Dear design office,

We build cells for moulding polyurethane parts and need a mould carrier: a hydraulic press that opens like a book, so that our people can clean and load both mould halves, then shuts, clamps and tilts forward while the foam vents. We would take about twelve a year, at around €60,000 each without the power unit and control cabinet. We maintain them with hand tools and a gantry crane.

Each mould half measures 860 mm front to back by 1,100 mm across and bolts on with M16 on a 200 mm grid. The lower half weighs up to 600 kg. The upper weighs up to 400 kg and is up to 250 mm deep. Closed, a mould is 620 to 750 mm high, and it must part by 80 mm before the lid swings. Clamping force is 500 kN. Services pass through the middle of both mounting faces, so each needs a clear opening at least 250 mm square.

When open, the upper half must stand upright, and the lower mounting face must be no more than 850 mm above the floor. The clamped mould must tilt forward by at least 25°. Going from open to clamped may take 45 s. We expect 150,000 clampings.

The bay is 1.8 m wide, 3.0 m deep and 3.3 m high, all movement included and supply lines excepted. Our lift truck takes 4 t. The floor is level concrete and may be drilled. The air carries foam dust and release agent.

Our power unit gives 60 L/min at up to 138 bar. Its ISO 7241-A couplings are a DN20 socket for pressure and a DN25 plug for return. Our cabinet supplies 24 V DC and holds the controller and safety relay. Nothing may drop if a hose bursts or the power fails, and we need an emergency stop at the front and another at the rear.

Kind regards

# The design

The 500 kN sizes nearly everything. Spread over 860 × 1,100 mm it is only 0.53 MPa, but it tries to open the book with 268 kN·m about a hinge 535 mm behind the mould's centre. The other load is the tilt: press and moulds weigh about 4.2 t, and nearly all of it leans forward.

**What holds the book shut**

The cylinders that swing the lid could also hold it. On their best lever, 0.77 m, the two would have to pull 347 kN together. At 138 bar with 56 mm rods that needs bores of about 138 mm, and the clamp would depend on trapped oil. I lock the lid with two steel pins instead, one on each side, 520 mm ahead of the mould's centre. Each pin takes 127 kN and each hinge 123 kN. A 49.8 mm pin in double shear sees 33 MPa, and about 150 MPa in bending. The swinging cylinders then need only 90 mm bores.

The clamp pushes up from below. One cylinder would need a 215 mm bore at 138 bar, and it would stand right under the service opening. Four 125 mm cylinders at the corners leave the middle free: 49,087 mm² × 10.2 MPa = 500 kN. Two 100 mm guide rods in greased bronze bushes lead the platen. The clamp rods have 1 mm of float in their sockets, so they don't fight the guides.

For a low loading height I hang the cylinders through the bed. Their feet are 100 mm above the floor, and the lowered mounting face is at 750 mm. That settles the tilt pivot. With a pivot under the mould's centre, the front cylinders would swing into the floor before 25°. I put it near the front of the base, so that all the cylinders' feet rise. The price is a load that leans far forward.

**The loop that carries 500 kN**

Two bed beams, two posts, the lid's two back beams and their arms form two closed loops, 780 mm apart. Each bed beam carries about 29.6 kN·m at the rear cylinder, where large holes take most of the top and bottom plates. I let the sides do the work: two plates 30 × 160 mm have a section modulus of 256,000 mm³, which gives 116 MPa. A bought 250 × 150 × 12.5 tube would leave 8.5 mm for the cylinders' M16 threads after 4 mm of facing, so I weld the beams from plate. The bottom plate is in tension. It runs on under the front nose in one piece, so that it has no butt joint, and its large holes are milled.

The posts are 200 × 150 × 10 tube at 19 MPa, plus about 10 MPa because the hinge stands 30 mm ahead of their centre. The back beams are 150 × 150 × 16 tube at 96 MPa if the upper platen's four ribs share alike, and at most 142 MPa. The lid's arms are 50 mm plate, each in one piece with its eye and welded through at the root. For 150,000 clampings these welds matter more than the steel's strength.

At twelve a year and €60,000, patterns for castings over a metre long wouldn't pay. Nearly the whole structure is S355 tube and plate, sawn or flame cut, then welded and stress-relieved. Only working faces, seats and bores are machined afterwards. The platens lose 4 mm and are ground, and the hinge and lock bores are finished in line. Pins and bushes are turned. The platens are ribbed plates with 36 and 46 mm faces, because solid slabs of the same depth would use up the 4 t. A 300 mm square tube through each leaves 280 mm clear.

**Swinging and tilting**

Two 90/56 cylinders run from a cross bar under the bed to the lid's sides. Their lever falls from 771 mm shut to 148 mm open, so starting to close is the hard moment. At 70 bar they pull 54.6 kN, or 8.1 kN·m. The lid, estimated at 870 kg, and a 400 kg mould at no more than 0.45 m need 5.6 kN·m. The cushioned end of the stroke is the open stop. When shut, the lock eyes rest on shimmed pads, and a switch in each pad must see its eye before the pins may move.

One cylinder at the rear does the tilting. The distance between its pivots grows from 453 to 1,017 mm. That is 564 mm of travel from a start of 453 mm, which no single-stage cylinder pinned at both ends can do. I hang a 100/56 cylinder by a middle trunnion in a tower behind the posts, rod down. At 100 bar it gives 78.5 kN on at least 1.03 m, or 81 kN·m. All 4.2 t placed a full metre behind the pivot would ask 41 kN·m.

**Oil, wires and dust**

One axis moves at a time, so the 60 L/min serves each in turn. Five valves of one standard size, ISO 4401-03, sit on one steel block at the rear. That keeps spares and price down. A second block under the bed splits the lid and clamp circuits.

Counterbalance valves bolt straight onto the lid and tilt cylinders. The clamp has one for all four cylinders, and a burst valve on each barrel. The tilt valve's damped spool spreads each stop over 0.4 s. No hose or cable runs to the lid. Only the lines to the swinging cylinders, and those to the floor, flex.

The pump line ends in a DN20 plug and the tank line in a DN25 socket, so they can't be crossed. One 34-core cable brings 24 V DC to a sealed box, which fans out to coils and sensors. Wipers keep foam dust out of the guide bushes from above; their open lower ends still need them. The seals' resistance to the release agent has to be checked with their makers.

**Putting it together**

The base is levelled and anchored first. The frame is lowered onto it with its two pivot blocks slack. Shims and pins line the blocks up, and only then are they tightened and dowelled. The tilt cylinder follows, then clamp cylinders, guides and lower platen, then the lid by crane, the swinging cylinders, the locks, and last the rear valve block, the electrics and the lines. Pivot and hinge pins are held by keeper plates and greased from outside, so hand tools are enough for service.

**Against the brief**

- Clamp: met. The pistons push 500 kN at 102 bar, and lifting the platen and lower half takes a few bar more, well within 138.
- Moulds: the size and M16 grid are met. The faces stand 555 to 855 mm apart, so a 750 mm mould parts by 105 mm. A 250 mm deep upper half swings clear. The 600 and 400 kg are carried.
- Openings: met, 280 mm square. Upper half upright: met, the lid opens 90°.
- Loading height: met, 750 mm. Tilt: met, 30°.
- Bay: met at 1.60 m wide, 2.62 m deep and 2.98 m high, over the full range of tilt and lid.
- Mass: 3.2 t by estimate against 4 t, to be weighed. Full moulds make it 4.2 t, so they must come off before lifting.
- Time: about 17 s for the lid, 2 s for the locks and 12 s for the clamp. That is 31 s before valve delays, to be tested.
- 150,000 clampings: not shown. The nominal stresses are moderate, but the welded roots' fatigue must be worked out before release, then tested.
- Supply, couplings and 24 V: met.
- Hose burst and power failure: the lid and tilt cylinders have holding valves, to be tested on the first press. The platen's burst valves shut only above 25 L/min each, so a lesser flow lets it sink at up to 34 mm/s. Each barrel needs a counterbalance valve instead.
- Stops: two are fitted, but the need isn't met yet. The one on the rear box is only 510 mm above the floor when level; ISO 13850 asks for 600, so it must go higher. The front one stands at the side, 250 mm behind the base's front edge; the buyer must say if the operator reaches it.
- Price: not costed; the €60,000 stays open until the parts are quoted. Stock tube and plate, one valve size and bought cylinders serve it.

The weak spot is standing. Shut, loaded and tilted 30°, the centre of mass is by estimate only 120 mm behind the front feet, and the press would tip on a 6° slope. The foot pads therefore have holes for M20 anchors, and I make anchoring a condition of use.

design.py (build123d, millimetres) builds the pieces and their assembly, and ends with product, the parts list, where each made piece names the folder of its shop programs. Its other words: bodies: what moves as one, the first standing still; joins: how the copies of a body hold; joints: a tree, each at 0 in the pose drawn; stops: copies that meet at the end of a range; loops: pins that close a linkage; cables: drawn only; order: each copy with the way it comes from, and how far; show: about six seconds of the product at work; yearly: how many are made in a year; spec: the ratings, loads, sizes and flows of such a product; drives: what moves each axis; tools: tool points with their payload. Part 1 of 4:

FILE: design.py
"""Tilting booking press: a hydraulic carrier for two mould halves, 860 x 1100 platens, 500 kN."""

import math

from build123d import *


# The C-frame is laid out from its tilt pivot: u runs rearward along the bed, y across, w up the column.
# The lid is laid out from its hinge, standing open: a along u, b along w.
TILT = 15
TILT_MAX = 30
BOOK_OPEN = 90
PIVOT_X, PIVOT_Z = 150, 240
HINGE_U, HINGE_W = 940, 1060
LOCK_U, LOCK_W = -115, 425
BEAM_Y = 390  # bed beams, rods, posts and arms stand in these two planes
SIDES = (-1, 1)  # near, far

# Shop standards
PITCH = {4: 0.7, 5: 0.8, 6: 1, 8: 1.25, 10: 1.5, 12: 1.75, 16: 2, 20: 2.5, 24: 3}
CORE = {4: 3.3, 5: 4.2, 6: 5, 8: 6.8, 10: 8.5, 12: 10.2, 16: 14, 20: 17.5, 24: 21}
CLEAR = {4: 4.5, 5: 5.5, 6: 6.6, 8: 9, 10: 11, 12: 13.5, 16: 17.5, 20: 22, 24: 25}
CAP_HEAD = {4: (7, 3), 5: (8.5, 4), 6: (10, 5), 8: (13, 6), 10: (16, 8), 12: (18, 10), 16: (24, 14), 20: (30, 17)}  # ISO 4762: head, key
FLAT_HEAD, SUNK = {8: (17.92, 5), 20: (40.32, 12)}, 0.2  # ISO 10642: head, key
BRANCH = dict(d=16.662, pitch=1.337, core=15.25, deep=15, stud=12, af=22, bore=9, tube=12, straight=30, rise=22, reach=34)  # G 3/8 oil port, ISO 1179, and its fittings
TRUNK = dict(d=20.955, pitch=1.814, core=19, deep=17, stud=14, af=27, bore=12, tube=15, straight=34, rise=26, reach=38)  # G 1/2, for the lines of 35 to 60 L/min
NIPPLE_D, NIPPLE_PITCH, NIPPLE_DEEP, GREASE_WAY = 8, 1, 8, 4  # DIN 71412
NIPPLE_STEM, NIPPLE_AF, NIPPLE_BODY, NIPPLE_HEAD = 5.5, 9, 3, 6.5
LEAD = 1  # lead-in of bores, pins and bushes
FACING, GRIND = 4, 0.3  # milled, then ground, off the working face of a welded and stress-relieved platen or bed
TOOLING_D = 6.6  # holes by which a large plate is screwed to the milling table
FIT_UP = 1.5  # round a tube or boss that is welded into a burnt opening
PLAY, PRESS, DRILL_POINT = 0.08, 0.08, 118
JIG_PLAY = 0.2  # of a pilot, or a pin that passes two lugs; pressing a bush in takes 0.07 of it
VENT_D, VENT_IN = 4, 60  # lets the air out of a tube that is welded shut
TUBE_WALL, TUBE_R = 10, 14
WEB_T, COPE_R = 20, 6
LAND, BEVEL = 12, 8  # room beside a joint for a 10 mm fillet weld; the 45 degree bevel of a groove weld
ROOT_FACE = 10  # between the two bevels of a plate that is back-gouged and welded through

# Base
BASE_L, BASE_W = 1380, 1400
RAIL_W, RAIL_H, RAIL_TOP, RAIL_CAP_T = 75, 130, 185, 6
INNER_RAIL_GAP = 320
PAD, PAD_T, PAD_CLIP = 160, 25, 60
ANCHOR_IN = 108  # holes for M20 floor anchors
FOOT_IN, FOOT_D, FOOT_H, FOOT_M, FOOT_STEM = 45, 90, 16, 24, 96
SEAT_L, SEAT_T, SEAT_TOP, SEAT_PIN_X = 140, 30, 95, 1250  # seat of the tilt cylinder
RAIL_Y = (BASE_W - RAIL_W) / 2
RAIL_BOTTOM = RAIL_TOP - RAIL_H
SIDE_RAIL_L = BASE_L - 2 * RAIL_CAP_T
SEAT_X = BASE_L - RAIL_W - SEAT_L / 2

# Tilt pivot
PIVOT_D, PIVOT_PIN_L = 40, 112
PIVOT_LUG_T, PIVOT_LUG_R, PIVOT_LUG_FOOT = 20, 32, 180
INNER_LUG_FOOT, INNER_LUG_DROP = 130, 60
JOURNAL_T, JOURNAL_R, JOURNAL_TOP, JOURNAL_FLANGE = 40, 42, 36, 26
PIVOT_BUSH = dict(bore=PIVOT_D, outside=50, length=19, flange=62, collar=2)
PIVOT_SHIM = (PIVOT_D, 50, 5)  # a pack of DIN 988 rings each side of a journal; moving rings across takes up 5 mm either way
SOLE_L, SOLE_W, SOLE_T, SOLE_Y, SOLE_SCREW_U = 200, 200, 25 - FACING, 590, 75
DOWEL_D, DOWEL_L, DOWEL_U, DOWEL_IN = 10, 40, 36, 10  # reamed through sole and block together, once the pivot pins have lined the blocks up
LEG_T = 100
KEEPER_L, KEEPER_W, KEEPER_T, KEEPER_SCREW, KEEPER_BITE, KEEPER_PLAY = 80, 26, 8, 27, 7, 0.2
JOURNAL_Y = (BASE_W - PIVOT_LUG_T - RAIL_W) / 2
PIVOT_PIN_Y = BASE_W / 2 + 2

# Bed
BEAM_W, BEAM_REAR, BEAM_BOTTOM, BED_TOP = 250, 1080, 140, 310
BED_SIDE_T, BED_BOTTOM_T, BED_END_T = 30, 25, 15  # the sides carry the clamp's moment past the cylinders' holes
BED_TOP_T, BED_TOP_END, BED_PROUD = 30 - FACING, 845, 10
POST_SEAT_FRONT, SIDE_STEP = 820, 30
NOSE, NOSE_TOP = 130, BED_TOP
CROSS_U, CROSS_W, CROSS_H, CROSS_L = 270, 100, 120, 1410
GUSSET_U, GUSSET_W, GUSSET_H = 230, 55, 150
TIE, TIE_WALL, TIE_U = 120, 8, 940
FRONT_TIE_W, FRONT_TIE_AT, BED_TIE_AT, POST_TIES_AT = 60, 228, 215, (660, 800)
BEAM_INSIDE = BEAM_W - 2 * BED_SIDE_T
BEAM_OUT = BEAM_Y + BEAM_W / 2
BED_TIE_L = 2 * BEAM_Y - BEAM_W
POST_FOOT = BED_TOP - BED_TOP_T
SIDE_TOP, BEAM_FLOOR = BED_TOP - BED_PROUD, BEAM_BOTTOM + BED_BOTTOM_T
NOSE_H, NOSE_REAR = NOSE_TOP - BEAM_FLOOR, LOCK_U + NOSE / 2
BEAM_FRONT, BED_TOP_FRONT, TONGUE_TIP = NOSE_REAR - LAND, NOSE_REAR + BED_SIDE_T, NOSE_REAR - NOSE + LAND
SOLE_TOP = JOURNAL_TOP + SOLE_T
LEG = [(SOLE_Y - SOLE_W / 2, SOLE_TOP), (650, SOLE_TOP), (650, 145), (560, 175), (560, 255), (BEAM_OUT, 275), (BEAM_OUT, BEAM_BOTTOM), (SOLE_Y - SOLE_W / 2, BEAM_BOTTOM)]

# Column and hinge
POST_U, POST_D, POST_W, POST_TOP, POST_CAP_T = 970, 200, 150, 860, 20
HINGE_D, HINGE_PIN_L = 60, 144
HINGE_LUG_T, HINGE_LUG_GAP, HINGE_LUG_R, HINGE_LUG_CLIP, HINGE_LUG_HEEL = 30, 62, 60, 25, 90
HINGE_BUSH = dict(bore=HINGE_D, outside=70, length=22, flange=86, collar=2.5)
HINGE_SHIM, TRUNNION_SHIM = (HINGE_D, 75, 3), (PIVOT_D, 50, 2)  # DIN 988 rings, picked at fitting to take up the weldments' spread
LABEL_W, LABEL_BOTTOM, LABEL_T, LABEL_CLIP, LABEL_SCREW_Y = 590, 640, 5, 90, 250
LABEL_FLAT, LABEL_HEAD, LABEL_LEAN, LABEL_R = 240, 278, 8, 8  # its head leans back, out of the upper mould half's swing
POST_TIE_L = 2 * BEAM_Y - POST_W
HINGE_PIN_Y = BEAM_Y + HINGE_LUG_GAP / 2 + HINGE_LUG_T + 5

# Tower of the tilt cylinder
TOWER_W, TOWER_REAR, TOWER_BOTTOM, TOWER_TOP, TOWER_SIDE_T, TOWER_BACK_T, TOWER_LID_T = 370, 1345, 60, 720, 25, 15, 6
TOWER_LID_SCREWS = (1050, 1290)
TOWER_SLOT_Y, TOWER_SLOT_W, TOWER_SLOT = 84, 40, (372, 696)  # hose ways
GLAND_SLOT_L, GLAND_SLOT_W = 250, 36
TRUNNION_U, TRUNNION_W = 1150, 370
BOSS_D, BOSS_L, BOSS_FLANGE, BOSS_FLANGE_T, BOSS_PCD, BOSS_SEAT, BOSS_SCREWS = 80, 99, 136, 20, 110, 38, 6
BOSS_SPOT = 142  # the spot face under each boss
TOWER_TOOLING = [(-100, end * 100) for end in SIDES]
TOWER_FRONT = TIE_U + TIE / 2
TOWER_INSIDE = TOWER_W - 2 * TOWER_SIDE_T

# Platens
PLATEN_U, PLATEN_L, PLATEN_W, WINDOW = 405, 860, 1100, 300
SKIRT_T, SKIRT_BELOW, END_RECESS, EDGE_T, EDGE_H = 15, 3, 20, 10, 35
LOWER_FACE_T, LOWER_BACK, LOWER_WEB, LOWER_SKIRT, FLOOR_T = 40 - FACING, 754, 80, 130, 15
UPPER_FACE_T, UPPER_BACK, UPPER_WEB, UPPER_SKIRT = 50 - FACING, 350, 100, 150
MOULD_GRID, MOULD_M, MOULD_DEEP = 200, 16, 24  # tapped holes for the mould halves
ROD_SPAN = 295
ROD_BOSS_D, ROD_BOSS_H, ROD_SPIGOT, ROD_SOCKET, ROD_SCREW_L, ROD_TAP = 126, 100, 116, 10, 160, 40
ROD_FLOAT = 1  # the guides lead the platen, so the clamp rods find their own places in their sockets
LOWER_WEB_T, FLOOR_LAP = 30, 3  # the floor covers so much of the window tube's end, and its weld the rest
SLOT_W, SLOT_L, SLOTS_AT = 24, 80, (230, 350, 470)  # the floor is plug-welded to the inner webs through these
FACE_W = PLATEN_W - 2 * SKIRT_T
LOWER_WEBS_AT, UPPER_WEBS_AT = ([side * x for side in SIDES for x in ((WINDOW + t) / 2, (PLATEN_L - t) / 2 - END_RECESS)] for t in (LOWER_WEB_T, WEB_T))
MOULD_HOLES = [(i * MOULD_GRID / 2, j * MOULD_GRID / 2) for i in (-3, -1, 1, 3) for j in (-3, -1, 1, 3) if max(abs(i), abs(j)) > 1]
CLAMPS_AT = [(end * ROD_SPAN, side * BEAM_Y) for side in SIDES for end in SIDES]
GUIDES_AT = [(0, side * BEAM_Y) for side in SIDES]
LOWER_WINDOW_L = LOWER_FACE_T - SKIRT_BELOW + LOWER_WEB
UPPER_WINDOW_L = UPPER_FACE_T - SKIRT_BELOW + UPPER_WEB
ROD_TOP = LOWER_BACK - ROD_BOSS_H + ROD_SOCKET

# Clamp cylinders and guides
CLAMP_BORE, CLAMP_ROD, CLAMP_TUBE, CLAMP_STROKE = 125, 90, 150, 300
CLAMP_L, CLAMP_BASE, CLAMP_PISTON, CLAMP_DOWN = 450, 60, 60, 280
CLAMP_FLANGE_L, CLAMP_FLANGE_W, CLAMP_FLANGE_T, CLAMP_SCREW_U, CLAMP_SCREW_Y = 250, 180, 35, 102, 60
CLAMP_PILOT, CLAMP_PILOT_L, CLAMP_PASSAGE, CLAMP_PAD = 152, 20, 156, 67
GUIDE_D, GUIDE_L, GUIDE_PLAY, GUIDE_LEAD, GUIDE_TAPER = 100, 440, 0.25, 0.5, 6
HOUSING_D, HOUSING_L, HOUSING_FLANGE, HOUSING_FLANGE_T, HOUSING_SCREW = 130, 120, 196, 40, 58
GUIDE_BUSH_D, GUIDE_BUSH_L, GUIDE_SHOULDER, WIPER_H, GUIDE_GREASE_AT = 112, 102, 8, 8, 20
CLAMP_PORT_DROP = CLAMP_L - CLAMP_BASE / 2
BED_SEATS = [(PLATEN_U - ROD_SPAN, CLAMP_PILOT), (PLATEN_U, HOUSING_D), (PLATEN_U + ROD_SPAN, CLAMP_PILOT)]
BED_PASSAGES = [(PLATEN_U - ROD_SPAN, CLAMP_PASSAGE), (PLATEN_U, GUIDE_D + 10), (PLATEN_U + ROD_SPAN, CLAMP_PASSAGE)]
BED_DRAINS = [(u + end * 100, 0) for u, _ in BED_PASSAGES[::2] for end in SIDES]  # in the lee of the large holes, where the flange carries nothing
CLAMP_SCREWS = [(end * CLAMP_SCREW_U, k * CLAMP_SCREW_Y) for end in SIDES for k in (-1, 0, 1)]
HOUSING_SCREWS = [(i * HOUSING_SCREW, j * HOUSING_SCREW) for i in SIDES for j in SIDES]
BED_TAPS = [(PLATEN_U + end * ROD_SPAN + u, y) for end in SIDES for u, y in CLAMP_SCREWS] + [(PLATEN_U + u, y) for u, y in HOUSING_SCREWS]

# Lid
BACK_BEAM, BACK_BEAM_START, BACK_BEAM_END = 150, -120, 1190
BACK_BEAM_WALL, BACK_BEAM_R = 16, 20
DIAPHRAGM, DIAPHRAGM_T, DIAPHRAGM_CLIP = BACK_BEAM - 2 * BACK_BEAM_WALL - 1, 25, 12  # inside the beam, standing on the wall behind the inner end of each arm's root
DIAPHRAGM_BEVEL = 20
ARM_T, ARM_ROOT_IN, ARM_KNEE, ARM_KNEE_R, FLANGE_END = 50, 1008, 40, 400, 80
ARM_STEP_L, ARM_STEP_H = 60, 20
FLANGE_T, FLANGE_W, FLANGE_LIP = 25, 164, 7
HINGE_EYE_R, HINGE_EYE_NECK, HINGE_FLANGE_L = 55, 75, 320
LOCK_EYE_T, LOCK_EYE_R, LOCK_EYE_NECK, LOCK_CLIP, EYE_LEAD = 40, 60, 80, 30, 3  # the neck keeps the arm off the lugs, so the shimmed pad stops the lid
STUB, STUB_D, STUB_L = 100, 100, 150
BACK_A = UPPER_BACK + UPPER_WEB
PLATEN_B = HINGE_U - PLATEN_U
EYE_A, EYE_B = LOCK_W - HINGE_W, HINGE_U - LOCK_U
STUB_A = UPPER_BACK - UPPER_FACE_T + SKIRT_BELOW + STUB_D / 2
STUB_B = PLATEN_B + (PLATEN_L - STUB) / 2
HINGE_SLOPE = math.degrees(math.atan2(-BACK_BEAM_START - HINGE_EYE_R, BACK_A - HINGE_EYE_NECK))
ARM_BEVEL = (ARM_T - ROOT_FACE) / 2  # filled by the weld
DIAPHRAGMS_AT = (HINGE_EYE_R, ARM_ROOT_IN)
LOCK_ARM_TOOLING, HINGE_ARM_TOOLING = [(a, EYE_B) for a in (-480, 400)], [(a, 0) for a in (170, 400)]

# Locks
LOCK_D, LOCK_PIN_L, LOCK_STROKE, LOCK_BUSH_D = 50, 136, 75, 60
LOCK_LUG_T, LOCK_LUG_GAP, LOCK_LUG_TOP = 30, 48, 70
LOCK_FLANGE, LOCK_FLANGE_T, LOCK_BODY, LOCK_HOUSING_L, LOCK_HOUSING_BORE, LOCK_SCREW = 145, 15, 100, 116, 58, 43
LOCK_FACED = 75  # the outer lug is faced from its top to so far under the bore
LOCK_PILOT = 4  # the lug's bush stands so far into the housing, and centres it
LOCK_COLLAR, LOCK_COLLAR_W, LOCK_RELIEF_D, LOCK_RELIEF_W = 56, 10, 49, 4  # the pin's collar passes 1 mm from each switch
LOCK_SWITCH_D, LOCK_SWITCH_L, LOCK_SWITCH_PITCH, LOCK_SWITCHES_AT = 12, 50, 1, (31, 104)  # pin home, pin withdrawn
LOCK_BORE, LOCK_ROD, LOCK_CYLINDER_L, LOCK_PISTON, LOCK_WALL, LOCK_TIE, LOCK_PORTS = 40, 25, 125, 20, 15, 27, (22, 103)
LOCK_FLAT, LOCK_SINK, LOCK_SINK_D = 47, 9, 15
CLOSING_L, CLOSING_W, CLOSING_SCREW, SHIM_T = 80, 35, 24, 2
EYE_SWITCH_L, EYE_SWITCH_SUNK = 80, 1  # under each pad's face; its 2 mm range sees the eye within 1 mm of the pad, and the pin finds it within 2.9
EYE_SWITCH_THREAD, EYE_SWITCH_CONE = 20, 18
WELL_D, WELL_DEEP, WELL_EXIT_D, WELL_EXIT_AT = 25, 75, 14, 62  # in the nose, for that switch's tail and lead
LOCK_FACE_Y = BEAM_Y + LOCK_LUG_GAP / 2 + LOCK_LUG_T - FACING
LOCK_TAIL_Y = BEAM_Y + LOCK_LUG_GAP / 2 + 1 + LOCK_PIN_L
LUG_BUSH_L = LOCK_LUG_T - FACING + LOCK_PILOT
CLOSING_H = LOCK_W - LOCK_EYE_R - NOSE_TOP - SHIM_T

# Booking and tilt cylinders, along x towards the rod's end
BOOK = dict(bore=90, rod=56, tube=110, start=55, end=1010, base=35, gland=70, piston=50, closed=1135, pad=58, port=940)  # its cushioned full stroke is the lid's open stop
LIFT = dict(bore=100, rod=56, tube=120, start=-340, end=365, base=25, gland=55, piston=50, closed=448, pad=-270, port=310)
BOOK_Y, BOOK_A, BOOK_B = 650, 305, 815
PIN_D, PIN_L, CLIP_GROOVE, CLIP_SLOT, CLIP_T = 35, 96, 33, 1.6, 1.5  # DIN 471
FORK_W, FORK_R, FORK_SLOT, FORK_THROAT, FORK_NECK, FORK_M = 84, 36, 42, 46, 76, 42
EAR_T, EAR_R, EAR_RISE, EAR_BUSH_D, EAR_BUSH_L = 40, 38, 45, 39, 30
EAR_BEVEL = (EAR_T - ROOT_FACE) / 2  # on the lid's ears; filled by the weld
BRACKET_L, BRACKET_W, BRACKET_T, BRACKET_SCREW_U, BRACKET_SCREW_Y = 100, 110, 20, 35, 40
BACKING_W, BACKING_T, BACKING_SCREW_B, BACKING_SCREW_Y = 100, 35, 35, 33
PORT_RISE, TRUNNION_SPAN, TRUNNION_PIN_L = 7, 155, 32
PIPE_D, PIPE_WALL, PIPE_R, PIPE_JOG, PIPE_RUN = 12, 1.5, 36, 10, 60
HOLD_L, HOLD_W, HOLD_H, HOLD_SCREW, HOLD_PORT = 100, 60, 70, 20, 30
BURST_L, BURST_H = 70, 55
HOLD_SCREWS = [(0, side * HOLD_SCREW) for side in SIDES]
BRACKET_SCREWS = [(i * BRACKET_SCREW_U, j * BRACKET_SCREW_Y) for i in SIDES for j in SIDES]
BACKING_SCREWS = [(i * BACKING_SCREW_B, j * BACKING_SCREW_Y) for i in SIDES for j in SIDES]

# Valves and oil lines
MANIFOLD_AT, MANIFOLD_L, MANIFOLD_W, MANIFOLD_T = 370, 335, 120 - 2 * GRIND, 75
STATION_FIRST, STATION_PITCH, SUPPLY_AT = 70, 58, 22
STATION_PORTS = (BRANCH, BRANCH, TRUNK, TRUNK, BRANCH)  # tilt, far lock, booking, clamp, near lock
VALVE_SCREWS = [(-15.5, -21.5), (-16.25, 19), (16.25, 19), (15.5, -21.5)]  # ISO 4401-03
VALVE_P, VALVE_A, VALVE_B, VALVE_WAY = 10.4, -8.8, 8.7, 7.5  # ISO 4401-03
WORK_DEPTH, GALLERY_DEPTH, GALLERY_Y, WAY_LEAN, PORT_RUN, OIL_WAY = 20, 37, 12, 10, 34, BRANCH["bore"]
MANIFOLD_SCREW_Y = 46
VALVE_W, VALVE_L, VALVE_H, COIL_D, COIL_L, COIL_NUT_D, COIL_NUT_L = 48, 74, 50, 46, 70, 26, 12
DIVIDER_L, DIVIDER_W, DIVIDER_H, DIVIDER_PITCH, DIVIDER_OUTLETS = 120 - 2 * GRIND, 60 - 2 * GRIND, 190, 48, (35, 80)
DIVIDER_AT, DIVIDER_SCREW_Y = 134, 15
BLOCK_L, BLOCK_H = 80, 50  # the lid's relief valve and the clamp's counterbalance valve
FITTING_SOCKET, FITTING_NUT, FERRULE_D, FERRULE_L = 12, 15, 26, 42
THIN_HOSE, PILOT_HOSE, HOSE, WIDE_HOSE, SUPPLY_HOSE = 10, 12, 16, 20, 24  # outsides of SAE 100R7 DN5, and of SAE 100R17 DN6, DN10, DN12 and DN16
HOSE_BEND = {THIN_HOSE: 40, PILOT_HOSE: 50, HOSE: 65, WIDE_HOSE: 90, SUPPLY_HOSE: 100}  # their least radii
LEAD_D, STOP_LEAD_D, MAIN_D = 5, 8, 16
HOSE_CLAMP_Y, HOSE_CLAMP_H, LANES, LANE_SCREW = 440, 30, (92, 116, 136, 151), 50
STATIONS = [STATION_FIRST + k * STATION_PITCH for k in range(5)]
MANIFOLD_SCREWS = [(x + STATION_PITCH / 2, side * MANIFOLD_SCREW_Y) for x in (STATIONS[0], STATIONS[3]) for side in SIDES]
LEVELS = [(k - 1.5) * DIVIDER_PITCH for k in range(4)]  # lid open, lid shut, clamp up, clamp down
BOOK_LEVELS, CLAMP_LEVELS = LEVELS[:2], LEVELS[2:]
BLOCK_PORTS = [end * DIVIDER_PITCH / 2 for end in SIDES]
CROSS_MID, BOOK_LINES_AT = BEAM_BOTTOM - CROSS_H / 2, DIVIDER_AT - DIVIDER_PITCH
LANE_Y = round(sum(LANES) / len(LANES))
STATION_LANES = dict(zip((3, 2, 1, 4), LANES))  # from the middle outward: clamp, booking, far lock, near lock

# Electrics
BOX_AT, BOX_W, BOX_H, BOX_D, BOX_T, BOX_R = 210, 360, 300, 144, 2, 4
BOX_RIM, GASKET_W, GASKET_T, COVER_SCREW_IN, COVER_BOSS_H = 20, 6, 3, 7, 12
BOX_SCREWS = [(i * 115, j * 142) for i in SIDES for j in SIDES]
COVER_SCREWS = [(i * (BOX_H / 2 - COVER_SCREW_IN), j * (BOX_W / 2 - COVER_SCREW_IN)) for i in SIDES for j in SIDES]
COIL_GLANDS, COIL_GLAND_Z = [-(55 + 25 * k) for k in range(5)], 128
SENSOR_GLANDS, FLOOR_GLAND_X = [105 - 29 * k for k in range(7)], -85
MAIN_GLAND, MAIN_GLAND_Y, MAIN_GLAND_Z = 25, -118, 30
TERMINAL_L, TERMINAL_W, TERMINAL_H, TERMINAL_SCREW, TERMINAL_WAYS, TERMINAL_ROW = 250, 48, 46, 138, 40, 10
STOP_AT, STOP_HOLE = (60, 40), 22.3
STOP_D, STOP_COLLAR, STOP_COLLAR_H, STOP_HEAD, STOP_HEAD_H, STOP_RISE, STOP_TRAVEL = 22, 29.5, 11, 40, 19, 39, 5
STOP_NUT, STOP_NUT_H, STOP_NECK, STOP_DEEP, STOP_BLOCK_W, STOP_BLOCK_L, STOP_SCREW = 29, 6, 13, 47, 10, 38, 5.5
STAND_X, STAND_Y, STAND_TOP, STAND_D, STAND_WALL, STAND_R = 250, 850, 900, 30, 3, 90  # holds a second stop button by the operator, clear of all that moves
STAND_PLATE, STAND_PLATE_T = 80, 8
CASE, CASE_H, CASE_SPLIT, CASE_GLAND, CASE_BOSS = 68, 53, 27, 20, 8
CASE_POST, CASE_POST_AT, CASE_THREAD, CASE_SINK_D, CASE_SINK = 11, 27, 10, 8, 4  # corner posts for the lid's screws
CASE_SCREWS = [(i * 17, j * CASE_POST_AT) for i in SIDES for j in SIDES]
CASE_POSTS = [(i * CASE_POST_AT, j * CASE_POST_AT) for i in SIDES for j in SIDES]
GLAND_PLAY = 0.2
PROXIMITY_D, PROXIMITY_L, PROXIMITY_GAP, SWITCH_PLATE_T, SWITCH_PLATE_Y = 18, 80, 4, 10, 310
PROXIMITY_AT = [(105, -60), (105, 0)]  # the near hinge arm covers them with the lid open, and within 33 degrees of open
PROXIMITY_SET = 3  # each way in its slot
DOWN_SWITCH_AT, TILT_SENSOR_AT, SENSOR_SCREW = (120, 290), (930, 320), 15

UP = (Align.CENTER, Align.CENTER, Align.MIN)
DOWN = (Align.CENTER, Align.CENTER, Align.MAX)


# ---------------------------------------------------------------- features


def drilled(d, depth):
    Cylinder(d / 2, depth, align=DOWN, mode=Mode.SUBTRACT)


def tapped(d, depth):
    drilled(d, depth)
    drilled(CORE[d], depth + 3 * PITCH[d])


def drill_tip(d):
    return d / 2 / math.tan(math.radians(DRILL_POINT / 2))


def pointed(d, depth):
    drilled(d, depth)
    with Locations((0, 0, -depth)):
        Cone(0, d / 2, drill_tip(d), align=DOWN, mode=Mode.SUBTRACT)


def countersunk(d):
    CounterSinkHole(CLEAR[d] / 2, FLAT_HEAD[d][0] / 2 + SUNK, counter_sink_angle=90)


def oil_port(port=BRANCH, depth=None):
    drilled(port["d"], port["deep"])
    pointed(port["core"], depth or port["deep"] + 4)


def stud_hole(port=BRANCH):
    """An oil port in a bought part."""
    drilled(port["d"], port["stud"] + 1)


def grease_port(depth):
    drilled(NIPPLE_D, NIPPLE_DEEP)
    drilled(NIPPLE_D - NIPPLE_PITCH, depth)


def rims(builder, d):
    return builder.edges().filter_by(GeomType.CIRCLE).filter_by(lambda e: e.is_closed and abs(e.radius - d / 2) < 1e-4)


def bored(builder, d):
    Hole(d / 2)
    chamfer(rims(builder, d), LEAD)


def bevelled_root(builder, bevel):
    """Both sides of a plate's end towards +x."""
    chamfer(builder.edges().filter_by(Axis.Y).group_by(Axis.X)[-1], bevel)


def face(at, out, x=None):
    return Plane(origin=at, x_dir=x, z_dir=out).location


def keeper_screws(pin_d):
    return [(side * KEEPER_SCREW, KEEPER_BITE - pin_d / 2 - KEEPER_PLAY - KEEPER_W / 2) for side in SIDES]


def eye_outline(r, clip, neck, top=None):
    """A clipped eye about the origin, on a neck that runs down."""
    top = top or r
    return [(-r, -neck), (r, -neck), (r, top - clip), (r - clip, top), (clip - r, top), (-r, top - clip)]


def plate(outline, thickness, cope=None):
    """A cope clears the inside corner that another plate's edge sits in."""
    with BuildPart() as part:
        with BuildSketch():
            Polygon(*outline, align=None)
            if cope:
                with Locations(cope):
                    Circle(COPE_R, mode=Mode.SUBTRACT)
        extrude(amount=thickness, dir=(0, 0, 1))
    return part.part


def bar(w, h, length):
    with BuildPart() as part:
        with BuildSketch():
            Rectangle(w, h)
        extrude(amount=length / 2, both=True)
    return part.part


def tube(w, h, length, wall=TUBE_WALL, r=TUBE_R):
    with BuildPart() as part:
        with BuildSketch():
            RectangleRounded(w, h, r)
            RectangleRounded(w - 2 * wall, h - 2 * wall, r - wall, mode=Mode.SUBTRACT)
        extrude(amount=length / 2, both=True)
    return part.part


def vented_tube(w, h, length, wall=TUBE_WALL, r=TUBE_R):
    with BuildPart() as part:
        add(tube(w, h, length, wall, r))
        with Locations(face((0, -h / 2, VENT_IN - length / 2), (0, -1, 0))):
            drilled(VENT_D, wall)
    return part.part


def turned(section):
    """A solid of revolution about z, from points (diameter, z)."""
    with BuildPart() as part:
        with BuildSketch(Plane.XZ):
            Polygon(*[(d / 2, z) for d, z in section], align=None)
        revolve(axis=Axis.Z)
    return part.part


def lug_outline(r, foot, rise, drop=0):
    """A round nose about the origin, with flanks that run tangent to a foot."""
    lean = math.acos(r / math.hypot(foot / 2, rise)) - math.atan2(rise, foot / 2)
    x, y = r * math.cos(lean), r * math.sin(lean)
    skirt = [(-foot / 2, -rise - drop), (foot / 2, -rise - drop)] if drop else []
    with BuildSketch() as outline:
        with BuildLine():
            Polyline((-x, y), (-foot / 2, -rise), *skirt, (foot / 2, -rise), (x, y))
            ThreePointArc((x, y), (0, r), (-x, y))
        make_face()
    return outline.sketch


# ---------------------------------------------------------------- base


def make_side_rail():
    with BuildPart() as rail:
        add(tube(RAIL_W, RAIL_H, SIDE_RAIL_L))
        with Locations(*[face((FOOT_IN - RAIL_W / 2, -RAIL_H / 2, end * (BASE_L / 2 - FOOT_IN)), (0, -1, 0)) for end in SIDES]):
            drilled(CLEAR[FOOT_M], TUBE_WALL + 2)  # the stems of the feet pass here
    return rail.part


def make_end_rail():
    return vented_tube(RAIL_W, RAIL_H, BASE_W - 2 * RAIL_W)


def make_inner_rail():
    return vented_tube(RAIL_W, RAIL_H, BASE_L - 2 * RAIL_W)


def make_rail_cap():
    with BuildPart() as cap:
        with BuildSketch():
            RectangleRounded(RAIL_W, RAIL_H, TUBE_R)
        extrude(amount=RAIL_CAP_T)
    return cap.part


def make_foot_pad():
    with BuildPart() as pad:
        add(plate([(0, 0), (PAD, 0), (PAD, PAD - PAD_CLIP), (PAD - PAD_CLIP, PAD), (0, PAD)], PAD_T))
        with Locations((FOOT_IN, FOOT_IN)):
            Hole(FOOT_M / 2)
        with Locations((ANCHOR_IN, ANCHOR_IN)):
            Hole(CLEAR[20] / 2)
    return pad.part


def make_cylinder_seat():
    with BuildPart() as seat:
        Box(SEAT_L, INNER_RAIL_GAP, SEAT_T, align=UP)
        with Locations((SEAT_PIN_X - SEAT_X, 0)), Locations(*BRACKET_SCREWS):
            Hole(12 / 2)
    return seat.part


def make_outer_pivot_lug():
    with BuildPart() as lug:
        extrude(lug_outline(PIVOT_LUG_R, PIVOT_LUG_FOOT, PIVOT_Z - RAIL_TOP), amount=PIVOT_LUG_T, dir=(0, 0, 1))
        bored(lug, PIVOT_D)
    return lug.part


def make_inner_pivot_lug():
    with BuildPart() as lug:
        extrude(lug_outline(PIVOT_LUG_R, INNER_LUG_FOOT, PIVOT_Z - RAIL_TOP - 20, INNER_LUG_DROP + 20), amount=PIVOT_LUG_T, dir=(0, 0, 1))
        bored(lug, PIVOT_D)
        with Locations(*keeper_screws(PIVOT_D)):
            Hole(8 / 2)
    return lug.part


STAND_OUT, STAND_RISE = STAND_Y - BASE_W / 2, STAND_TOP - RAIL_TOP + RAIL_H / 2


def make_stop_stand():
    """From the side rail's face outward along y, then up."""
    with BuildPart() as stand:
        with BuildLine() as path:
            FilletPolyline((0, 0, 0), (0, STAND_OUT, 0), (0, STAND_OUT, STAND_RISE), radius=STAND_R)
        with BuildSketch(Plane.XZ):
            Circle(STAND_D / 2)
            Circle(STAND_D / 2 - STAND_WALL, mode=Mode.SUBTRACT)
        sweep(path=path.wire())
    return stand.part


def make_stand_plate():
    with BuildPart() as top:
        with BuildSketch():
            RectangleRounded(STAND_PLATE, STAND_PLATE, 10)
        extrude(amount=STAND_PLATE_T)
        Hole(VENT_D / 2)
        with Locations(*CASE_SCREWS):
            Hole(4 / 2)
    return top.part


# ---------------------------------------------------------------- pins and bushes


def keeper_pin(d, length, lug_face, grease_at):
    """A pin from z = 0 inward: greased from its outer end, slotted for a keeper beyond the inner lug."""
    with BuildPart() as pin:
        Cylinder((d - JIG_PLAY) / 2, length, align=UP)
        chamfer(pin.edges().filter_by(GeomType.CIRCLE), LEAD)
        with Locations(face((0, 0, 0), (0, 0, -1))):
            grease_port(grease_at + GREASE_WAY)
        with Locations(face((0, d / 2, grease_at), (0, 1, 0))):
            drilled(GREASE_WAY, d / 2)
        with Locations((0, -d / 2, lug_face + KEEPER_T / 2)):
            Box(d, 2 * KEEPER_BITE, KEEPER_T + 2 * KEEPER_PLAY, mode=Mode.SUBTRACT)
    return pin.part


PIVOT_PIN = (PIVOT_D, PIVOT_PIN_L, PIVOT_PIN_Y - BASE_W / 2 + RAIL_W + PIVOT_LUG_T, PIVOT_PIN_Y - JOURNAL_Y)
HINGE_PIN = (HINGE_D, HINGE_PIN_L, HINGE_PIN_Y - BEAM_Y + HINGE_LUG_GAP / 2 + HINGE_LUG_T, HINGE_PIN_Y - BEAM_Y)


def make_pivot_pin():
    return keeper_pin(*PIVOT_PIN)


def make_hinge_pin():
    return keeper_pin(*HINGE_PIN)


def make_keeper():
    with BuildPart() as keeper:
        with BuildSketch():
            RectangleRounded(KEEPER_L, KEEPER_W, 3)
        extrude(amount=KEEPER_T)
        with GridLocations(2 * KEEPER_SCREW, 0, 2, 1):
            Hole(CLEAR[8] / 2)
    return keeper.part


CLIP_SEAT = FORK_W / 2 + 0.3


def make_cylinder_pin():
    with BuildPart() as pin:
        Cylinder((PIN_D - PLAY) / 2, PIN_L)
        chamfer(pin.edges().filter_by(GeomType.CIRCLE), LEAD)
        with BuildSketch(Plane.XZ):
            with Locations(*[(PIN_D / 2, end * (CLIP_SEAT + CLIP_SLOT / 2)) for end in SIDES]):
                Rectangle(PIN_D - CLIP_GROOVE, CLIP_SLOT)
        revolve(axis=Axis.Z, mode=Mode.SUBTRACT)
    return pin.part


def flanged_bush(bore, outside, length, flange, collar):
    """The flange bears on z = 0; the shank points down."""
    with BuildPart() as bush:
        Cylinder((outside + PRESS) / 2, length, align=DOWN)
        chamfer(bush.edges().group_by(Axis.Z)[0], LEAD)
        Cylinder(flange / 2, collar, align=UP)
        bored(bush, bore)
    return bush.part


def make_pivot_bush():
    return flanged_bush(**PIVOT_BUSH)


def make_hinge_bush():
    return flanged_bush(**HINGE_BUSH)


def plain_bush(bore, outside, length):
    with BuildPart() as bush:
        Cylinder((outside + PRESS) / 2, length, align=UP)
        chamfer(bush.edges().filter_by(GeomType.CIRCLE), LEAD)
        bored(bush, bore)
    return bush.part


def make_lug_bush():
    return plain_bush(LOCK_D, LOCK_BUSH_D, LUG_BUSH_L)


def make_eye_bush():
    return plain_bush(LOCK_D, LOCK_BUSH_D, LOCK_EYE_T)


GUIDE_GROOVE_AT, GUIDE_GROOVE_W, GUIDE_GROOVE_D = HOUSING_L - HOUSING_FLANGE_T + GUIDE_GREASE_AT - GUIDE_SHOULDER, 5, GUIDE_BUSH_D - 3


def make_guide_bush():
    with BuildPart() as bush:
        add(plain_bush(GUIDE_D + GUIDE_PLAY, GUIDE_BUSH_D, GUIDE_BUSH_L))  # the rod is stock shafting, so the play is in the bush
        with BuildSketch(Plane.XZ):
            with Locations((GUIDE_BUSH_D / 2, GUIDE_GROOVE_AT)):
                Rectangle(GUIDE_BUSH_D - GUIDE_GROOVE_D, GUIDE_GROOVE_W)
        revolve(axis=Axis.Z, mode=Mode.SUBTRACT)
        with Locations(*[face((0, side * GUIDE_BUSH_D / 2, GUIDE_GROOVE_AT), (0, side, 0)) for side in SIDES]):
            drilled(GREASE_WAY, 10)
    return bush.part


# ---------------------------------------------------------------- C-frame


DOWEL_Y = JOURNAL_Y + JOURNAL_T / 2 - DOWEL_IN


def journal_blank(stock=0):
    top = JOURNAL_TOP + stock
    with BuildPart() as blank:
        with BuildSketch() as outline:
            with Locations((0, top)):
                Rectangle(SOLE_L, JOURNAL_FLANGE + stock, align=(Align.CENTER, Align.MAX))
            Rectangle(2 * JOURNAL_R, top, align=(Align.CENTER, Align.MIN))
            Circle(JOURNAL_R)
            with Locations((0, top)):
                Rectangle(SOLE_L, JOURNAL_R, align=(Align.CENTER, Align.MIN), mode=Mode.SUBTRACT)
            fillet([v for v in outline.vertices() if abs(abs(v.X) - JOURNAL_R) < 1e-4 and v.Y > 1], 6)
        extrude(amount=JOURNAL_T)
    return blank.part


def make_journal_block():
    """z runs inward from its outer face. The two blocks are faced and bored as a pair."""
    with BuildPart() as block:
        add(journal_blank())
        bored(block, PIVOT_BUSH["outside"])
        with Locations(*[face((end * SOLE_SCREW_U, JOURNAL_TOP, JOURNAL_T / 2), (0, 1, 0)) for end in SIDES]):
            drilled(16, JOURNAL_FLANGE)
        with Locations(*[face((end * DOWEL_U, JOURNAL_TOP, DOWEL_IN), (0, 1, 0)) for end in SIDES]):
            drilled(DOWEL_D, DOWEL_L - SOLE_T + 3)
    return block.part


def make_sole_plate():
    """Both undersides are faced, and their holes drilled, in one setting of the welded frame."""
    with BuildPart() as sole:
        Box(SOLE_L, SOLE_W, SOLE_T, align=UP)
        with Locations(*[(end * SOLE_SCREW_U, JOURNAL_Y - SOLE_Y) for end in SIDES]):
            Hole(CLEAR[16] / 2)
        with Locations(*[(end * DOWEL_U, DOWEL_Y - SOLE_Y) for end in SIDES]):
            Hole(DOWEL_D / 2)
    return sole.part


def make_leg():
    return plate([(y - BEAM_OUT, w - SOLE_TOP) for y, w in LEG], LEG_T, (0, BEAM_BOTTOM - SOLE_TOP))


BED_SIDE_TAPS = [(DOWN_SWITCH_AT[0] + end * SENSOR_SCREW, DOWN_SWITCH_AT[1] - BEAM_BOTTOM) for end in SIDES]


def make_bed_side():
    """It stands a land beyond the front and end plates, and a land under the post's seat."""
    high, low = SIDE_TOP - BEAM_BOTTOM, POST_FOOT - LAND - BEAM_BOTTOM
    with BuildPart() as side:
        add(plate([(BEAM_FRONT, 0), (BEAM_REAR, 0), (BEAM_REAR, low), (BED_TOP_END + SIDE_STEP, low), (BED_TOP_END, high), (BEAM_FRONT, high)], BED_SIDE_T))
        with Locations((0, 0, BED_SIDE_T)), Locations(*BED_SIDE_TAPS):
            tapped(5, 12)
    return side.part


def make_bed_top():
    """Its face and the three seats, which pilot the cylinders and the guide, are milled on the welded bed."""
    with BuildPart() as top:
        with Locations((BED_TOP_FRONT, 0)):
            Box(BED_TOP_END - BED_TOP_FRONT, BEAM_INSIDE, BED_TOP_T - GRIND, align=(Align.MIN, Align.CENTER, Align.MIN))
        for u, d in BED_SEATS:
            with Locations((u, 0)):
                Hole(d / 2)
        with Locations(*BED_TAPS):
            Hole(16 / 2)
    return top.part


def make_bed_bottom():
    """The beam's tension flange runs on under the nose, so no seam crosses it. Its large holes are milled, which leaves no burnt edge."""
    half = [(BEAM_REAR, BEAM_INSIDE / 2), (BEAM_FRONT, BEAM_INSIDE / 2), (TONGUE_TIP, NOSE / 2 + LAND)]
    with BuildPart() as bottom:
        add(plate(half + [(u, -y) for u, y in reversed(half)], BED_BOTTOM_T))
        for u, d in BED_PASSAGES:
            with Locations((u, 0)):
                Hole(d / 2)
        with Locations(*BED_DRAINS):
            Hole(TOOLING_D / 2)
    return bottom.part


def bulkhead(top, thickness):
    """It stands on the bottom plate, between the sides."""
    with BuildPart() as part:
        Box(BEAM_INSIDE, top - BEAM_FLOOR, thickness, align=(Align.CENTER, Align.MIN, Align.MIN))
    return part.part


def make_bed_front():
    return bulkhead(SIDE_TOP, BED_SIDE_T)


def make_bed_end():
    return bulkhead(POST_FOOT - BED_SIDE_T, BED_END_T)


def make_post_seat():
    with BuildPart() as seat:
        Box(BEAM_REAR - POST_SEAT_FRONT, BEAM_INSIDE, BED_SIDE_T, align=UP)
    return seat.part


def make_nose():
    """The eye switch hangs in its well, and the lead leaves towards -y."""
    with BuildPart() as nose:
        add(bar(NOSE, NOSE, NOSE_H))
        with Locations((0, 0, NOSE_H / 2)):
            pointed(WELL_D, WELL_DEEP)
            with GridLocations(2 * CLOSING_SCREW, 0, 2, 1):
                tapped(8, 20)
        with Locations(face((0, -NOSE / 2, NOSE_H / 2 - WELL_EXIT_AT), (0, -1, 0))):
            drilled(WELL_EXIT_D, NOSE / 2)
    return nose.part


def lock_lug_blank():
    return plate(eye_outline(LOCK_EYE_R, LOCK_CLIP - 10, LOCK_W - NOSE_TOP, LOCK_LUG_TOP), LOCK_LUG_T)


def lock_lug(faced):
    """Its foot is bevelled on both sides for the welds."""
    with BuildPart() as lug:
        add(lock_lug_blank())
        chamfer(lug.edges().filter_by(Axis.X).group_by(Axis.Y)[0], BEVEL)
        if faced:
            with Locations((0, -LOCK_FACED, LOCK_LUG_T)):
                Box(LOCK_FLANGE, LOCK_FACED + LOCK_LUG_TOP, FACING, align=(Align.CENTER, Align.MIN, Align.MAX), mode=Mode.SUBTRACT)
        bored(lug, LOCK_BUSH_D)
    return lug.part


def make_inner_lock_lug():
    return lock_lug(faced=False)


def make_outer_lock_lug():
    """The lock housing's seat is faced in the setting that bores the lugs, so the cylinder stands square to the bushes."""
    with BuildPart() as lug:
        add(lock_lug(faced=True))
        with Locations(*LOCK_SCREWS):
            Hole(10 / 2)
    return lug.part


CROSS_TAPS = [(u, side * BOOK_Y + y) for side in SIDES for u, y in BRACKET_SCREWS]


def make_cross_bar():
    """Along z; x is rearward and y is up."""
    with BuildPart() as cross:
        add(bar(CROSS_W, CROSS_H, CROSS_L))
        with Locations(*[face((u, CROSS_H / 2, y), (0, 1, 0)) for u, y in CROSS_TAPS]):
            tapped(12, 24)
        with Locations(*[face((CROSS_W / 2, BOOK_LINES_AT - CROSS_MID, side * HOSE_CLAMP_Y), (1, 0, 0)) for side in SIDES]):
            tapped(6, 14)
        with Locations(*[face((CROSS_W / 2, BOOK_LINES_AT - CROSS_MID, side * DIVIDER_SCREW_Y), (1, 0, 0)) for side in SIDES]):
            drilled(CLEAR[10], CROSS_W)
    return cross.part


def make_gusset():
    return plate([(0, 0), (GUSSET_W, 0), (GUSSET_W, 20), (15, GUSSET_H), (0, GUSSET_H)], WEB_T)


def make_front_tie():
    return vented_tube(FRONT_TIE_W, TIE, BED_TIE_L, TIE_WALL)


BED_TIE_TAPS = [side * LANE_Y + end * LANE_SCREW for side in SIDES for end in SIDES]


def make_bed_tie():
    with BuildPart() as tie:
        add(tube(TIE, TIE, BED_TIE_L, TIE_WALL))
        with Locations(*[face((0, -TIE / 2, y), (0, -1, 0)) for y in BED_TIE_TAPS]):
            drilled(6, TIE_WALL)
    return tie.part


def make_post_tie():
    with BuildPart() as tie:
        add(tube(TIE, TIE, POST_TIE_L, TIE_WALL))
        with Locations(*[face((-TIE / 2, 0, side * LABEL_SCREW_Y), (-1, 0, 0)) for side in SIDES]):
            drilled(6, TIE_WALL)
    return tie.part


POST_TAPS = [(TILT_SENSOR_AT[0] - POST_U + end * SENSOR_SCREW, -POST_W / 2, TILT_SENSOR_AT[1] - (POST_FOOT + POST_TOP) / 2) for end in SIDES]


def make_post():
    """Both ends are bevelled all round, and welded through the whole wall to cap and seat."""
    with BuildPart() as post:
        add(tube(POST_D, POST_W, POST_TOP - POST_FOOT))
        chamfer([edge for end in post.faces().filter_by(Axis.Z) for edge in end.outer_wire().edges()], BEVEL)
        with Locations(*[face(at, (0, -1, 0)) for at in POST_TAPS]):
            drilled(5, TUBE_WALL)
    return post.part


def make_post_cap():
    with BuildPart() as cap:
        with BuildSketch():
            RectangleRounded(POST_D, POST_W, TUBE_R)
        extrude(amount=POST_CAP_T)
    return cap.part


def make_outer_hinge_lug():
    outline = eye_outline(HINGE_LUG_R, HINGE_LUG_CLIP, HINGE_W - POST_TOP - POST_CAP_T)
    outline[1:2] = [(HINGE_LUG_HEEL, outline[0][1]), (HINGE_LUG_HEEL, outline[0][1] + 45), (HINGE_LUG_R, -HINGE_LUG_R / 2)]
    with BuildPart() as lug:
        add(plate(outline, HINGE_LUG_T))
        bored(lug, HINGE_D)
    return lug.part


def make_inner_hinge_lug():
    with BuildPart() as lug:
        add(make_outer_hinge_lug())
        with Locations(*keeper_screws(HINGE_D)):
            Hole(8 / 2)
    return lug.part


def make_switch_plate():
    """It stands behind the hinge pin, out of the mould's swing."""
    foot = POST_TIES_AT[1] + TIE / 2 - HINGE_W
    outline = [(-25, foot), (45, foot), (130, -85), (130, 25), (65, 25), (65, -60), (-25, foot + 25)]
    with BuildPart() as holder:
        with BuildSketch():
            Polygon(*outline, align=None)
            with Locations(*PROXIMITY_AT):
                SlotCenterToCenter(2 * PROXIMITY_SET, PROXIMITY_D + 0.5, rotation=90, mode=Mode.SUBTRACT)
        extrude(amount=SWITCH_PLATE_T, dir=(0, 0, 1))
    return holder.part


LABEL_HOLES = [(side * LABEL_SCREW_Y, w - LABEL_BOTTOM) for side in SIDES for w in POST_TIES_AT]


def label_leaf(high, end, clip=0):
    """A flat of the panel, from its bend up (1) or down (-1)."""
    with BuildSketch() as leaf:
        with Locations((0, end * high / 2)):
            Rectangle(LABEL_W, high)
        if clip:
            chamfer([v for v in leaf.vertices() if abs(v.Y) > 1], clip)
        fillet([v for v in leaf.vertices() if abs(v.Y) > 1], 5)
    return leaf.sketch


def make_label_panel():
    bend = Pos(0, LABEL_FLAT, -LABEL_R)
    with BuildPart() as panel:
        extrude(Pos(0, LABEL_FLAT) * label_leaf(LABEL_FLAT, -1), amount=LABEL_T)
        revolve(panel.faces().sort_by(Axis.Y)[-1], Axis(bend.position, (-1, 0, 0)), LABEL_LEAN)
        extrude(bend * Rot(-LABEL_LEAN, 0, 0) * Pos(0, 0, LABEL_R) * label_leaf(LABEL_HEAD, 1, LABEL_CLIP), amount=LABEL_T)
        with Locations(*LABEL_HOLES):
            Hole(CLEAR[6] / 2)
    return panel.part


BOSS_HOLES = [(BOSS_PCD / 2 * math.cos(turn), BOSS_PCD / 2 * math.sin(turn)) for turn in [2 * math.pi * (k + 0.5) / BOSS_SCREWS for k in range(BOSS_SCREWS)]]

def make_tower_side():
    """About the trunnion's axis, outer face up. Both sides' seats are faced and bored in line on the welded frame."""
    with BuildPart() as side:
        with BuildSketch():
            with Locations((TOWER_FRONT - TRUNNION_U, TOWER_BOTTOM - TRUNNION_W)):
                Rectangle(TOWER_REAR - TOWER_FRONT, TOWER_TOP - TOWER_BOTTOM, align=Align.MIN)
        extrude(amount=TOWER_SIDE_T)
        with Locations((0, 0, TOWER_SIDE_T)):
            drilled(BOSS_SPOT, FACING)
        bored(side, BOSS_D)
        with Locations(*BOSS_HOLES):
            Hole(12 / 2)
        with Locations(*TOWER_TOOLING):
            Hole(TOOLING_D / 2)
        with Locations(*[face((u - TRUNNION_U, TOWER_TOP - TRUNNION_W, TOWER_SIDE_T / 2), (0, 1, 0)) for u in TOWER_LID_SCREWS]):
            tapped(6, 14)
    return side.part


def make_far_tower_side():
    with BuildPart() as side:
        add(mirror(make_tower_side(), Plane.YZ, mode=Mode.PRIVATE))
    return side.part


TOWER_BACK_M8 = [(MANIFOLD_AT + x, y) for x, y in MANIFOLD_SCREWS] + [(BOX_AT + x, y) for x, y in BOX_SCREWS]
TOWER_BACK_M6 = [(BOX_AT, side * TERMINAL_SCREW) for side in SIDES]


def make_tower_back():
    """x is up the column."""
    with BuildPart() as back:
        with BuildSketch():
            with Locations((TOWER_BOTTOM, 0)):
                Rectangle(TOWER_TOP - TOWER_BOTTOM, TOWER_INSIDE, align=(Align.MIN, Align.CENTER))
            with Locations(*[(sum(TOWER_SLOT) / 2, side * TOWER_SLOT_Y) for side in SIDES]):
                RectangleRounded(TOWER_SLOT[1] - TOWER_SLOT[0], TOWER_SLOT_W, 10, mode=Mode.SUBTRACT)
            with Locations((BOX_AT + FLOOR_GLAND_X, 0)):
                RectangleRounded(GLAND_SLOT_W, GLAND_SLOT_L, 10, mode=Mode.SUBTRACT)
        extrude(amount=TOWER_BACK_T)
        with Locations(*TOWER_BACK_M8):
            Hole(8 / 2)
        with Locations(*TOWER_BACK_M6):
            Hole(6 / 2)
    return back.part


TOWER_LID_HOLES = [(u - TOWER_FRONT, side * (TOWER_W - TOWER_SIDE_T) / 2) for u in TOWER_LID_SCREWS for side in SIDES]


def make_tower_lid():
    with BuildPart() as lid:
        with BuildSketch():
            RectangleRounded(TOWER_REAR - TOWER_FRONT, TOWER_W, 4, align=(Align.MIN, Align.CENTER))
        extrude(amount=TOWER_LID_T)
        with Locations(*TOWER_LID_HOLES):
            Hole(CLEAR[6] / 2)
    return lid.part


def make_trunnion_boss():
    """The flange bears on z = 0; the body points down, to the cylinder."""
    with BuildPart() as boss:
        Cylinder((BOSS_D - PLAY) / 2, BOSS_L, align=DOWN)
        Cylinder(BOSS_FLANGE / 2, BOSS_FLANGE_T, align=UP)
        with Locations(face((0, 0, -BOSS_L), (0, 0, -1))):
            drilled(PIVOT_BUSH["outside"], BOSS_SEAT)
        chamfer(boss.edges().group_by(Axis.Z)[0] + rims(boss, BOSS_FLANGE), LEAD)
        with Locations((0, 0, BOSS_FLANGE_T)):
            drilled(NIPPLE_D, NIPPLE_DEEP)
        Hole((NIPPLE_D - NIPPLE_PITCH) / 2)
        with Locations(*BOSS_HOLES):
            Hole(CLEAR[12] / 2)
    return boss.part


def make_guide_housing():
    """The flange bears on z = 0."""
    bottom = HOUSING_FLANGE_T - HOUSING_L
    with BuildPart() as housing:
        Cylinder((HOUSING_D - JIG_PLAY) / 2, -bottom, align=DOWN)
        Cylinder(HOUSING_FLANGE / 2, HOUSING_FLANGE_T, align=UP)
        Hole(GUIDE_D / 2 + 2)
        with Locations((0, 0, HOUSING_FLANGE_T)):
            drilled(GUIDE_BUSH_D, HOUSING_L - GUIDE_SHOULDER)
        chamfer(rims(housing, HOUSING_FLANGE) + rims(housing, HOUSING_D - JIG_PLAY).sort_by(Axis.Z)[:1] + rims(housing, GUIDE_BUSH_D).sort_by(Axis.Z)[-1:], LEAD)
        with Locations(*HOUSING_SCREWS):
            Hole(CLEAR[16] / 2)
        with Locations(face((0, HOUSING_FLANGE / 2, GUIDE_GREASE_AT), (0, 1, 0))):
            grease_port((HOUSING_FLANGE - GUIDE_D) / 2)
    return housing.part


GUIDE_END = ROD_SOCKET + 2
GUIDE_ROD = [(GUIDE_D - 2 * GUIDE_LEAD, 0), (GUIDE_D - PLAY, -GUIDE_LEAD), (GUIDE_D - PLAY, -GUIDE_END), (GUIDE_D, -GUIDE_END), (GUIDE_D, GUIDE_TAPER - GUIDE_L), (GUIDE_D - 2 * GUIDE_LEAD, -GUIDE_L)]


def make_guide_rod():
    """Its top is ground square and to the socket's size; the taper at its foot finds the wiper and the bush."""
    with BuildPart() as rod:
        add(turned([(0, 0), *GUIDE_ROD, (0, -GUIDE_L)]))
        tapped(20, ROD_TAP)
    return rod.part


# ---------------------------------------------------------------- locks


def make_closing_pad():
    """The eye switch screws into its middle from below, and is set from the pad's face, so shims don't change it."""
    with BuildPart() as pad:
        Box(CLOSING_L, CLOSING_W, CLOSING_H, align=UP)
        with Locations((0, 0, CLOSING_H)):
            CounterSinkHole(LOCK_SWITCH_D / 2, EYE_SWITCH_CONE / 2, counter_sink_angle=90)
        with Locations(face((0, 0, 0), (0, 0, -1))):
            pointed(CLEAR[LOCK_SWITCH_D], CLOSING_H - EYE_SWITCH_THREAD)
        with Locations(*[(end * CLOSING_SCREW, 0, CLOSING_H) for end in SIDES]):
            countersunk(8)
    return pad.part


def make_shim():
    with BuildPart() as shim:
        Box(CLOSING_L, CLOSING_W, SHIM_T, align=UP)
        Hole(WELL_D / 2)
        with GridLocations(2 * CLOSING_SCREW, 0, 2, 1):
            Hole(CLEAR[8] / 2)
    return shim.part


LOCK_SCREWS = [(i * LOCK_SCREW, j * LOCK_SCREW) for i in SIDES for j in SIDES]
LOCK_TIES = [(i * LOCK_TIE, j * LOCK_TIE) for i in SIDES for j in SIDES]
LOCK_FLAT_START = LOCK_FLANGE_T + 1


def make_lock_housing():
    """Two switches screw through its flat, which faces +x, and end flush with the bore."""
    with BuildPart() as housing:
        Cylinder(LOCK_FLANGE / 2, LOCK_FLANGE_T, align=UP)
        Cylinder(LOCK_BODY / 2, LOCK_HOUSING_L, align=UP)
        chamfer(rims(housing, LOCK_FLANGE) + rims(housing, LOCK_BODY).sort_by(Axis.Z)[-1:], LEAD)
        Hole(LOCK_HOUSING_BORE / 2)
        with Locations(face((0, 0, 0), (0, 0, -1))):
            drilled(LOCK_BUSH_D + JIG_PLAY, LOCK_PILOT + 1)
        chamfer(rims(housing, LOCK_BUSH_D + JIG_PLAY).sort_by(Axis.Z)[:1] + rims(housing, LOCK_HOUSING_BORE).sort_by(Axis.Z)[-1:], LEAD)
        with Locations((LOCK_FLAT, 0, LOCK_FLAT_START)):
            Box(LOCK_BODY, LOCK_BODY, LOCK_HOUSING_L, align=(Align.MIN, Align.CENTER, Align.MIN), mode=Mode.SUBTRACT)
        with Locations(*[face((LOCK_FLAT, 0, z), (1, 0, 0)) for z in LOCK_SWITCHES_AT]):
            drilled(LOCK_SWITCH_D, LOCK_FLAT)
        with Locations(*LOCK_SCREWS):
            Hole(CLEAR[10] / 2)
        with Locations((0, 0, LOCK_HOUSING_L)), Locations(*LOCK_TIES):
            tapped(8, 18)
    return housing.part


LOCK_TAPER, LOCK_TIP, LOCK_TAP = 6, 46, 26


def make_lock_pin():
    """From the collar on its tail at z = 0 down to the tapered tip that finds the eye."""
    d, neck = LOCK_D - JIG_PLAY, -LOCK_COLLAR_W - LOCK_RELIEF_W
    with BuildPart() as pin:
        add(turned([(0, 0), (LOCK_COLLAR - 2 * LEAD, 0), (LOCK_COLLAR, -LEAD), (LOCK_COLLAR, -LOCK_COLLAR_W), (LOCK_RELIEF_D, -LOCK_COLLAR_W), (LOCK_RELIEF_D, neck), (d, neck),
                    (d, LOCK_TAPER - LOCK_PIN_L), (LOCK_TIP, -LOCK_PIN_L), (0, -LOCK_PIN_L)]))
        tapped(16, LOCK_TAP)
    return pin.part


# ---------------------------------------------------------------- platens


def face_plate(thickness):
    with BuildPart() as part:
        with BuildSketch():
            Rectangle(PLATEN_L - 2 * EDGE_T, FACE_W)
            RectangleRounded(WINDOW + 2 * FIT_UP, WINDOW + 2 * FIT_UP, TUBE_R + FIT_UP, mode=Mode.SUBTRACT)
        extrude(amount=thickness - GRIND)
        with Locations((0, 0, thickness - GRIND)), Locations(*MOULD_HOLES):
            drilled(MOULD_M, MOULD_DEEP)
            Hole(CORE[MOULD_M] / 2)
    return part.part


def make_lower_face():
    with BuildPart() as part:
        add(face_plate(LOWER_FACE_T))
        with Locations((0, 0, LOWER_FACE_T - GRIND)), Locations(*CLAMPS_AT, *GUIDES_AT):
            countersunk(20)
    return part.part


def make_upper_face():
    return face_plate(UPPER_FACE_T)


def floor_blank():
    opening = WINDOW - 2 * FLOOR_LAP
    with BuildPart() as blank:
        with BuildSketch():
            Rectangle(PLATEN_L, FACE_W)
            RectangleRounded(opening, opening, TUBE_R - FLOOR_LAP, mode=Mode.SUBTRACT)
            with Locations(*CLAMPS_AT, *GUIDES_AT):
                Circle(ROD_SPIGOT / 2 + FIT_UP, mode=Mode.SUBTRACT)
            with Locations(*[(u, side * y) for u in LOWER_WEBS_AT[::2] for side in SIDES for y in SLOTS_AT]):
                SlotOverall(SLOT_L, SLOT_W, rotation=90, mode=Mode.SUBTRACT)
        extrude(amount=FLOOR_T)
    return blank.part


def make_platen_floor():
    """It goes on last and is welded from outside: through its slots to the inner webs, and in its bevels to the skirts."""
    with BuildPart() as floor:
        add(floor_blank())
        chamfer(floor.faces().sort_by(Axis.Z)[0].outer_wire().edges().filter_by(Axis.X), BEVEL)
    return floor.part


def make_edge_bar():
    return bar(EDGE_T, EDGE_H, FACE_W)


def make_lower_web():
    return bar(LOWER_WEB_T, LOWER_WEB, FACE_W)


def make_lower_window():
    return tube(WINDOW, WINDOW, LOWER_WINDOW_L)


def make_lower_skirt():
    return bar(SKIRT_T, LOWER_SKIRT, PLATEN_L)


def make_upper_web():
    return bar(WEB_T, UPPER_WEB, FACE_W)


def make_upper_window():
    return tube(WINDOW, WINDOW, UPPER_WINDOW_L)


def make_upper_skirt():
    return bar(SKIRT_T, UPPER_SKIRT, PLATEN_L)


def rod_boss(socket):
    """All six sockets are finished in one setting of the welded platen."""
    with BuildPart() as boss:
        Cylinder(ROD_SPIGOT / 2, ROD_BOSS_H, align=UP)
        with Locations((0, 0, ROD_BOSS_H)):
            Cylinder(ROD_BOSS_D / 2, LOWER_WEB, align=DOWN)
        with Locations(face((0, 0, 0), (0, 0, -1))):
            drilled(socket, ROD_SOCKET)
        chamfer(rims(boss, ROD_BOSS_D).sort_by(Axis.Z)[-1:] + boss.edges().group_by(Axis.Z)[0], LEAD)
        Hole(CLEAR[20] / 2)
    return boss.part
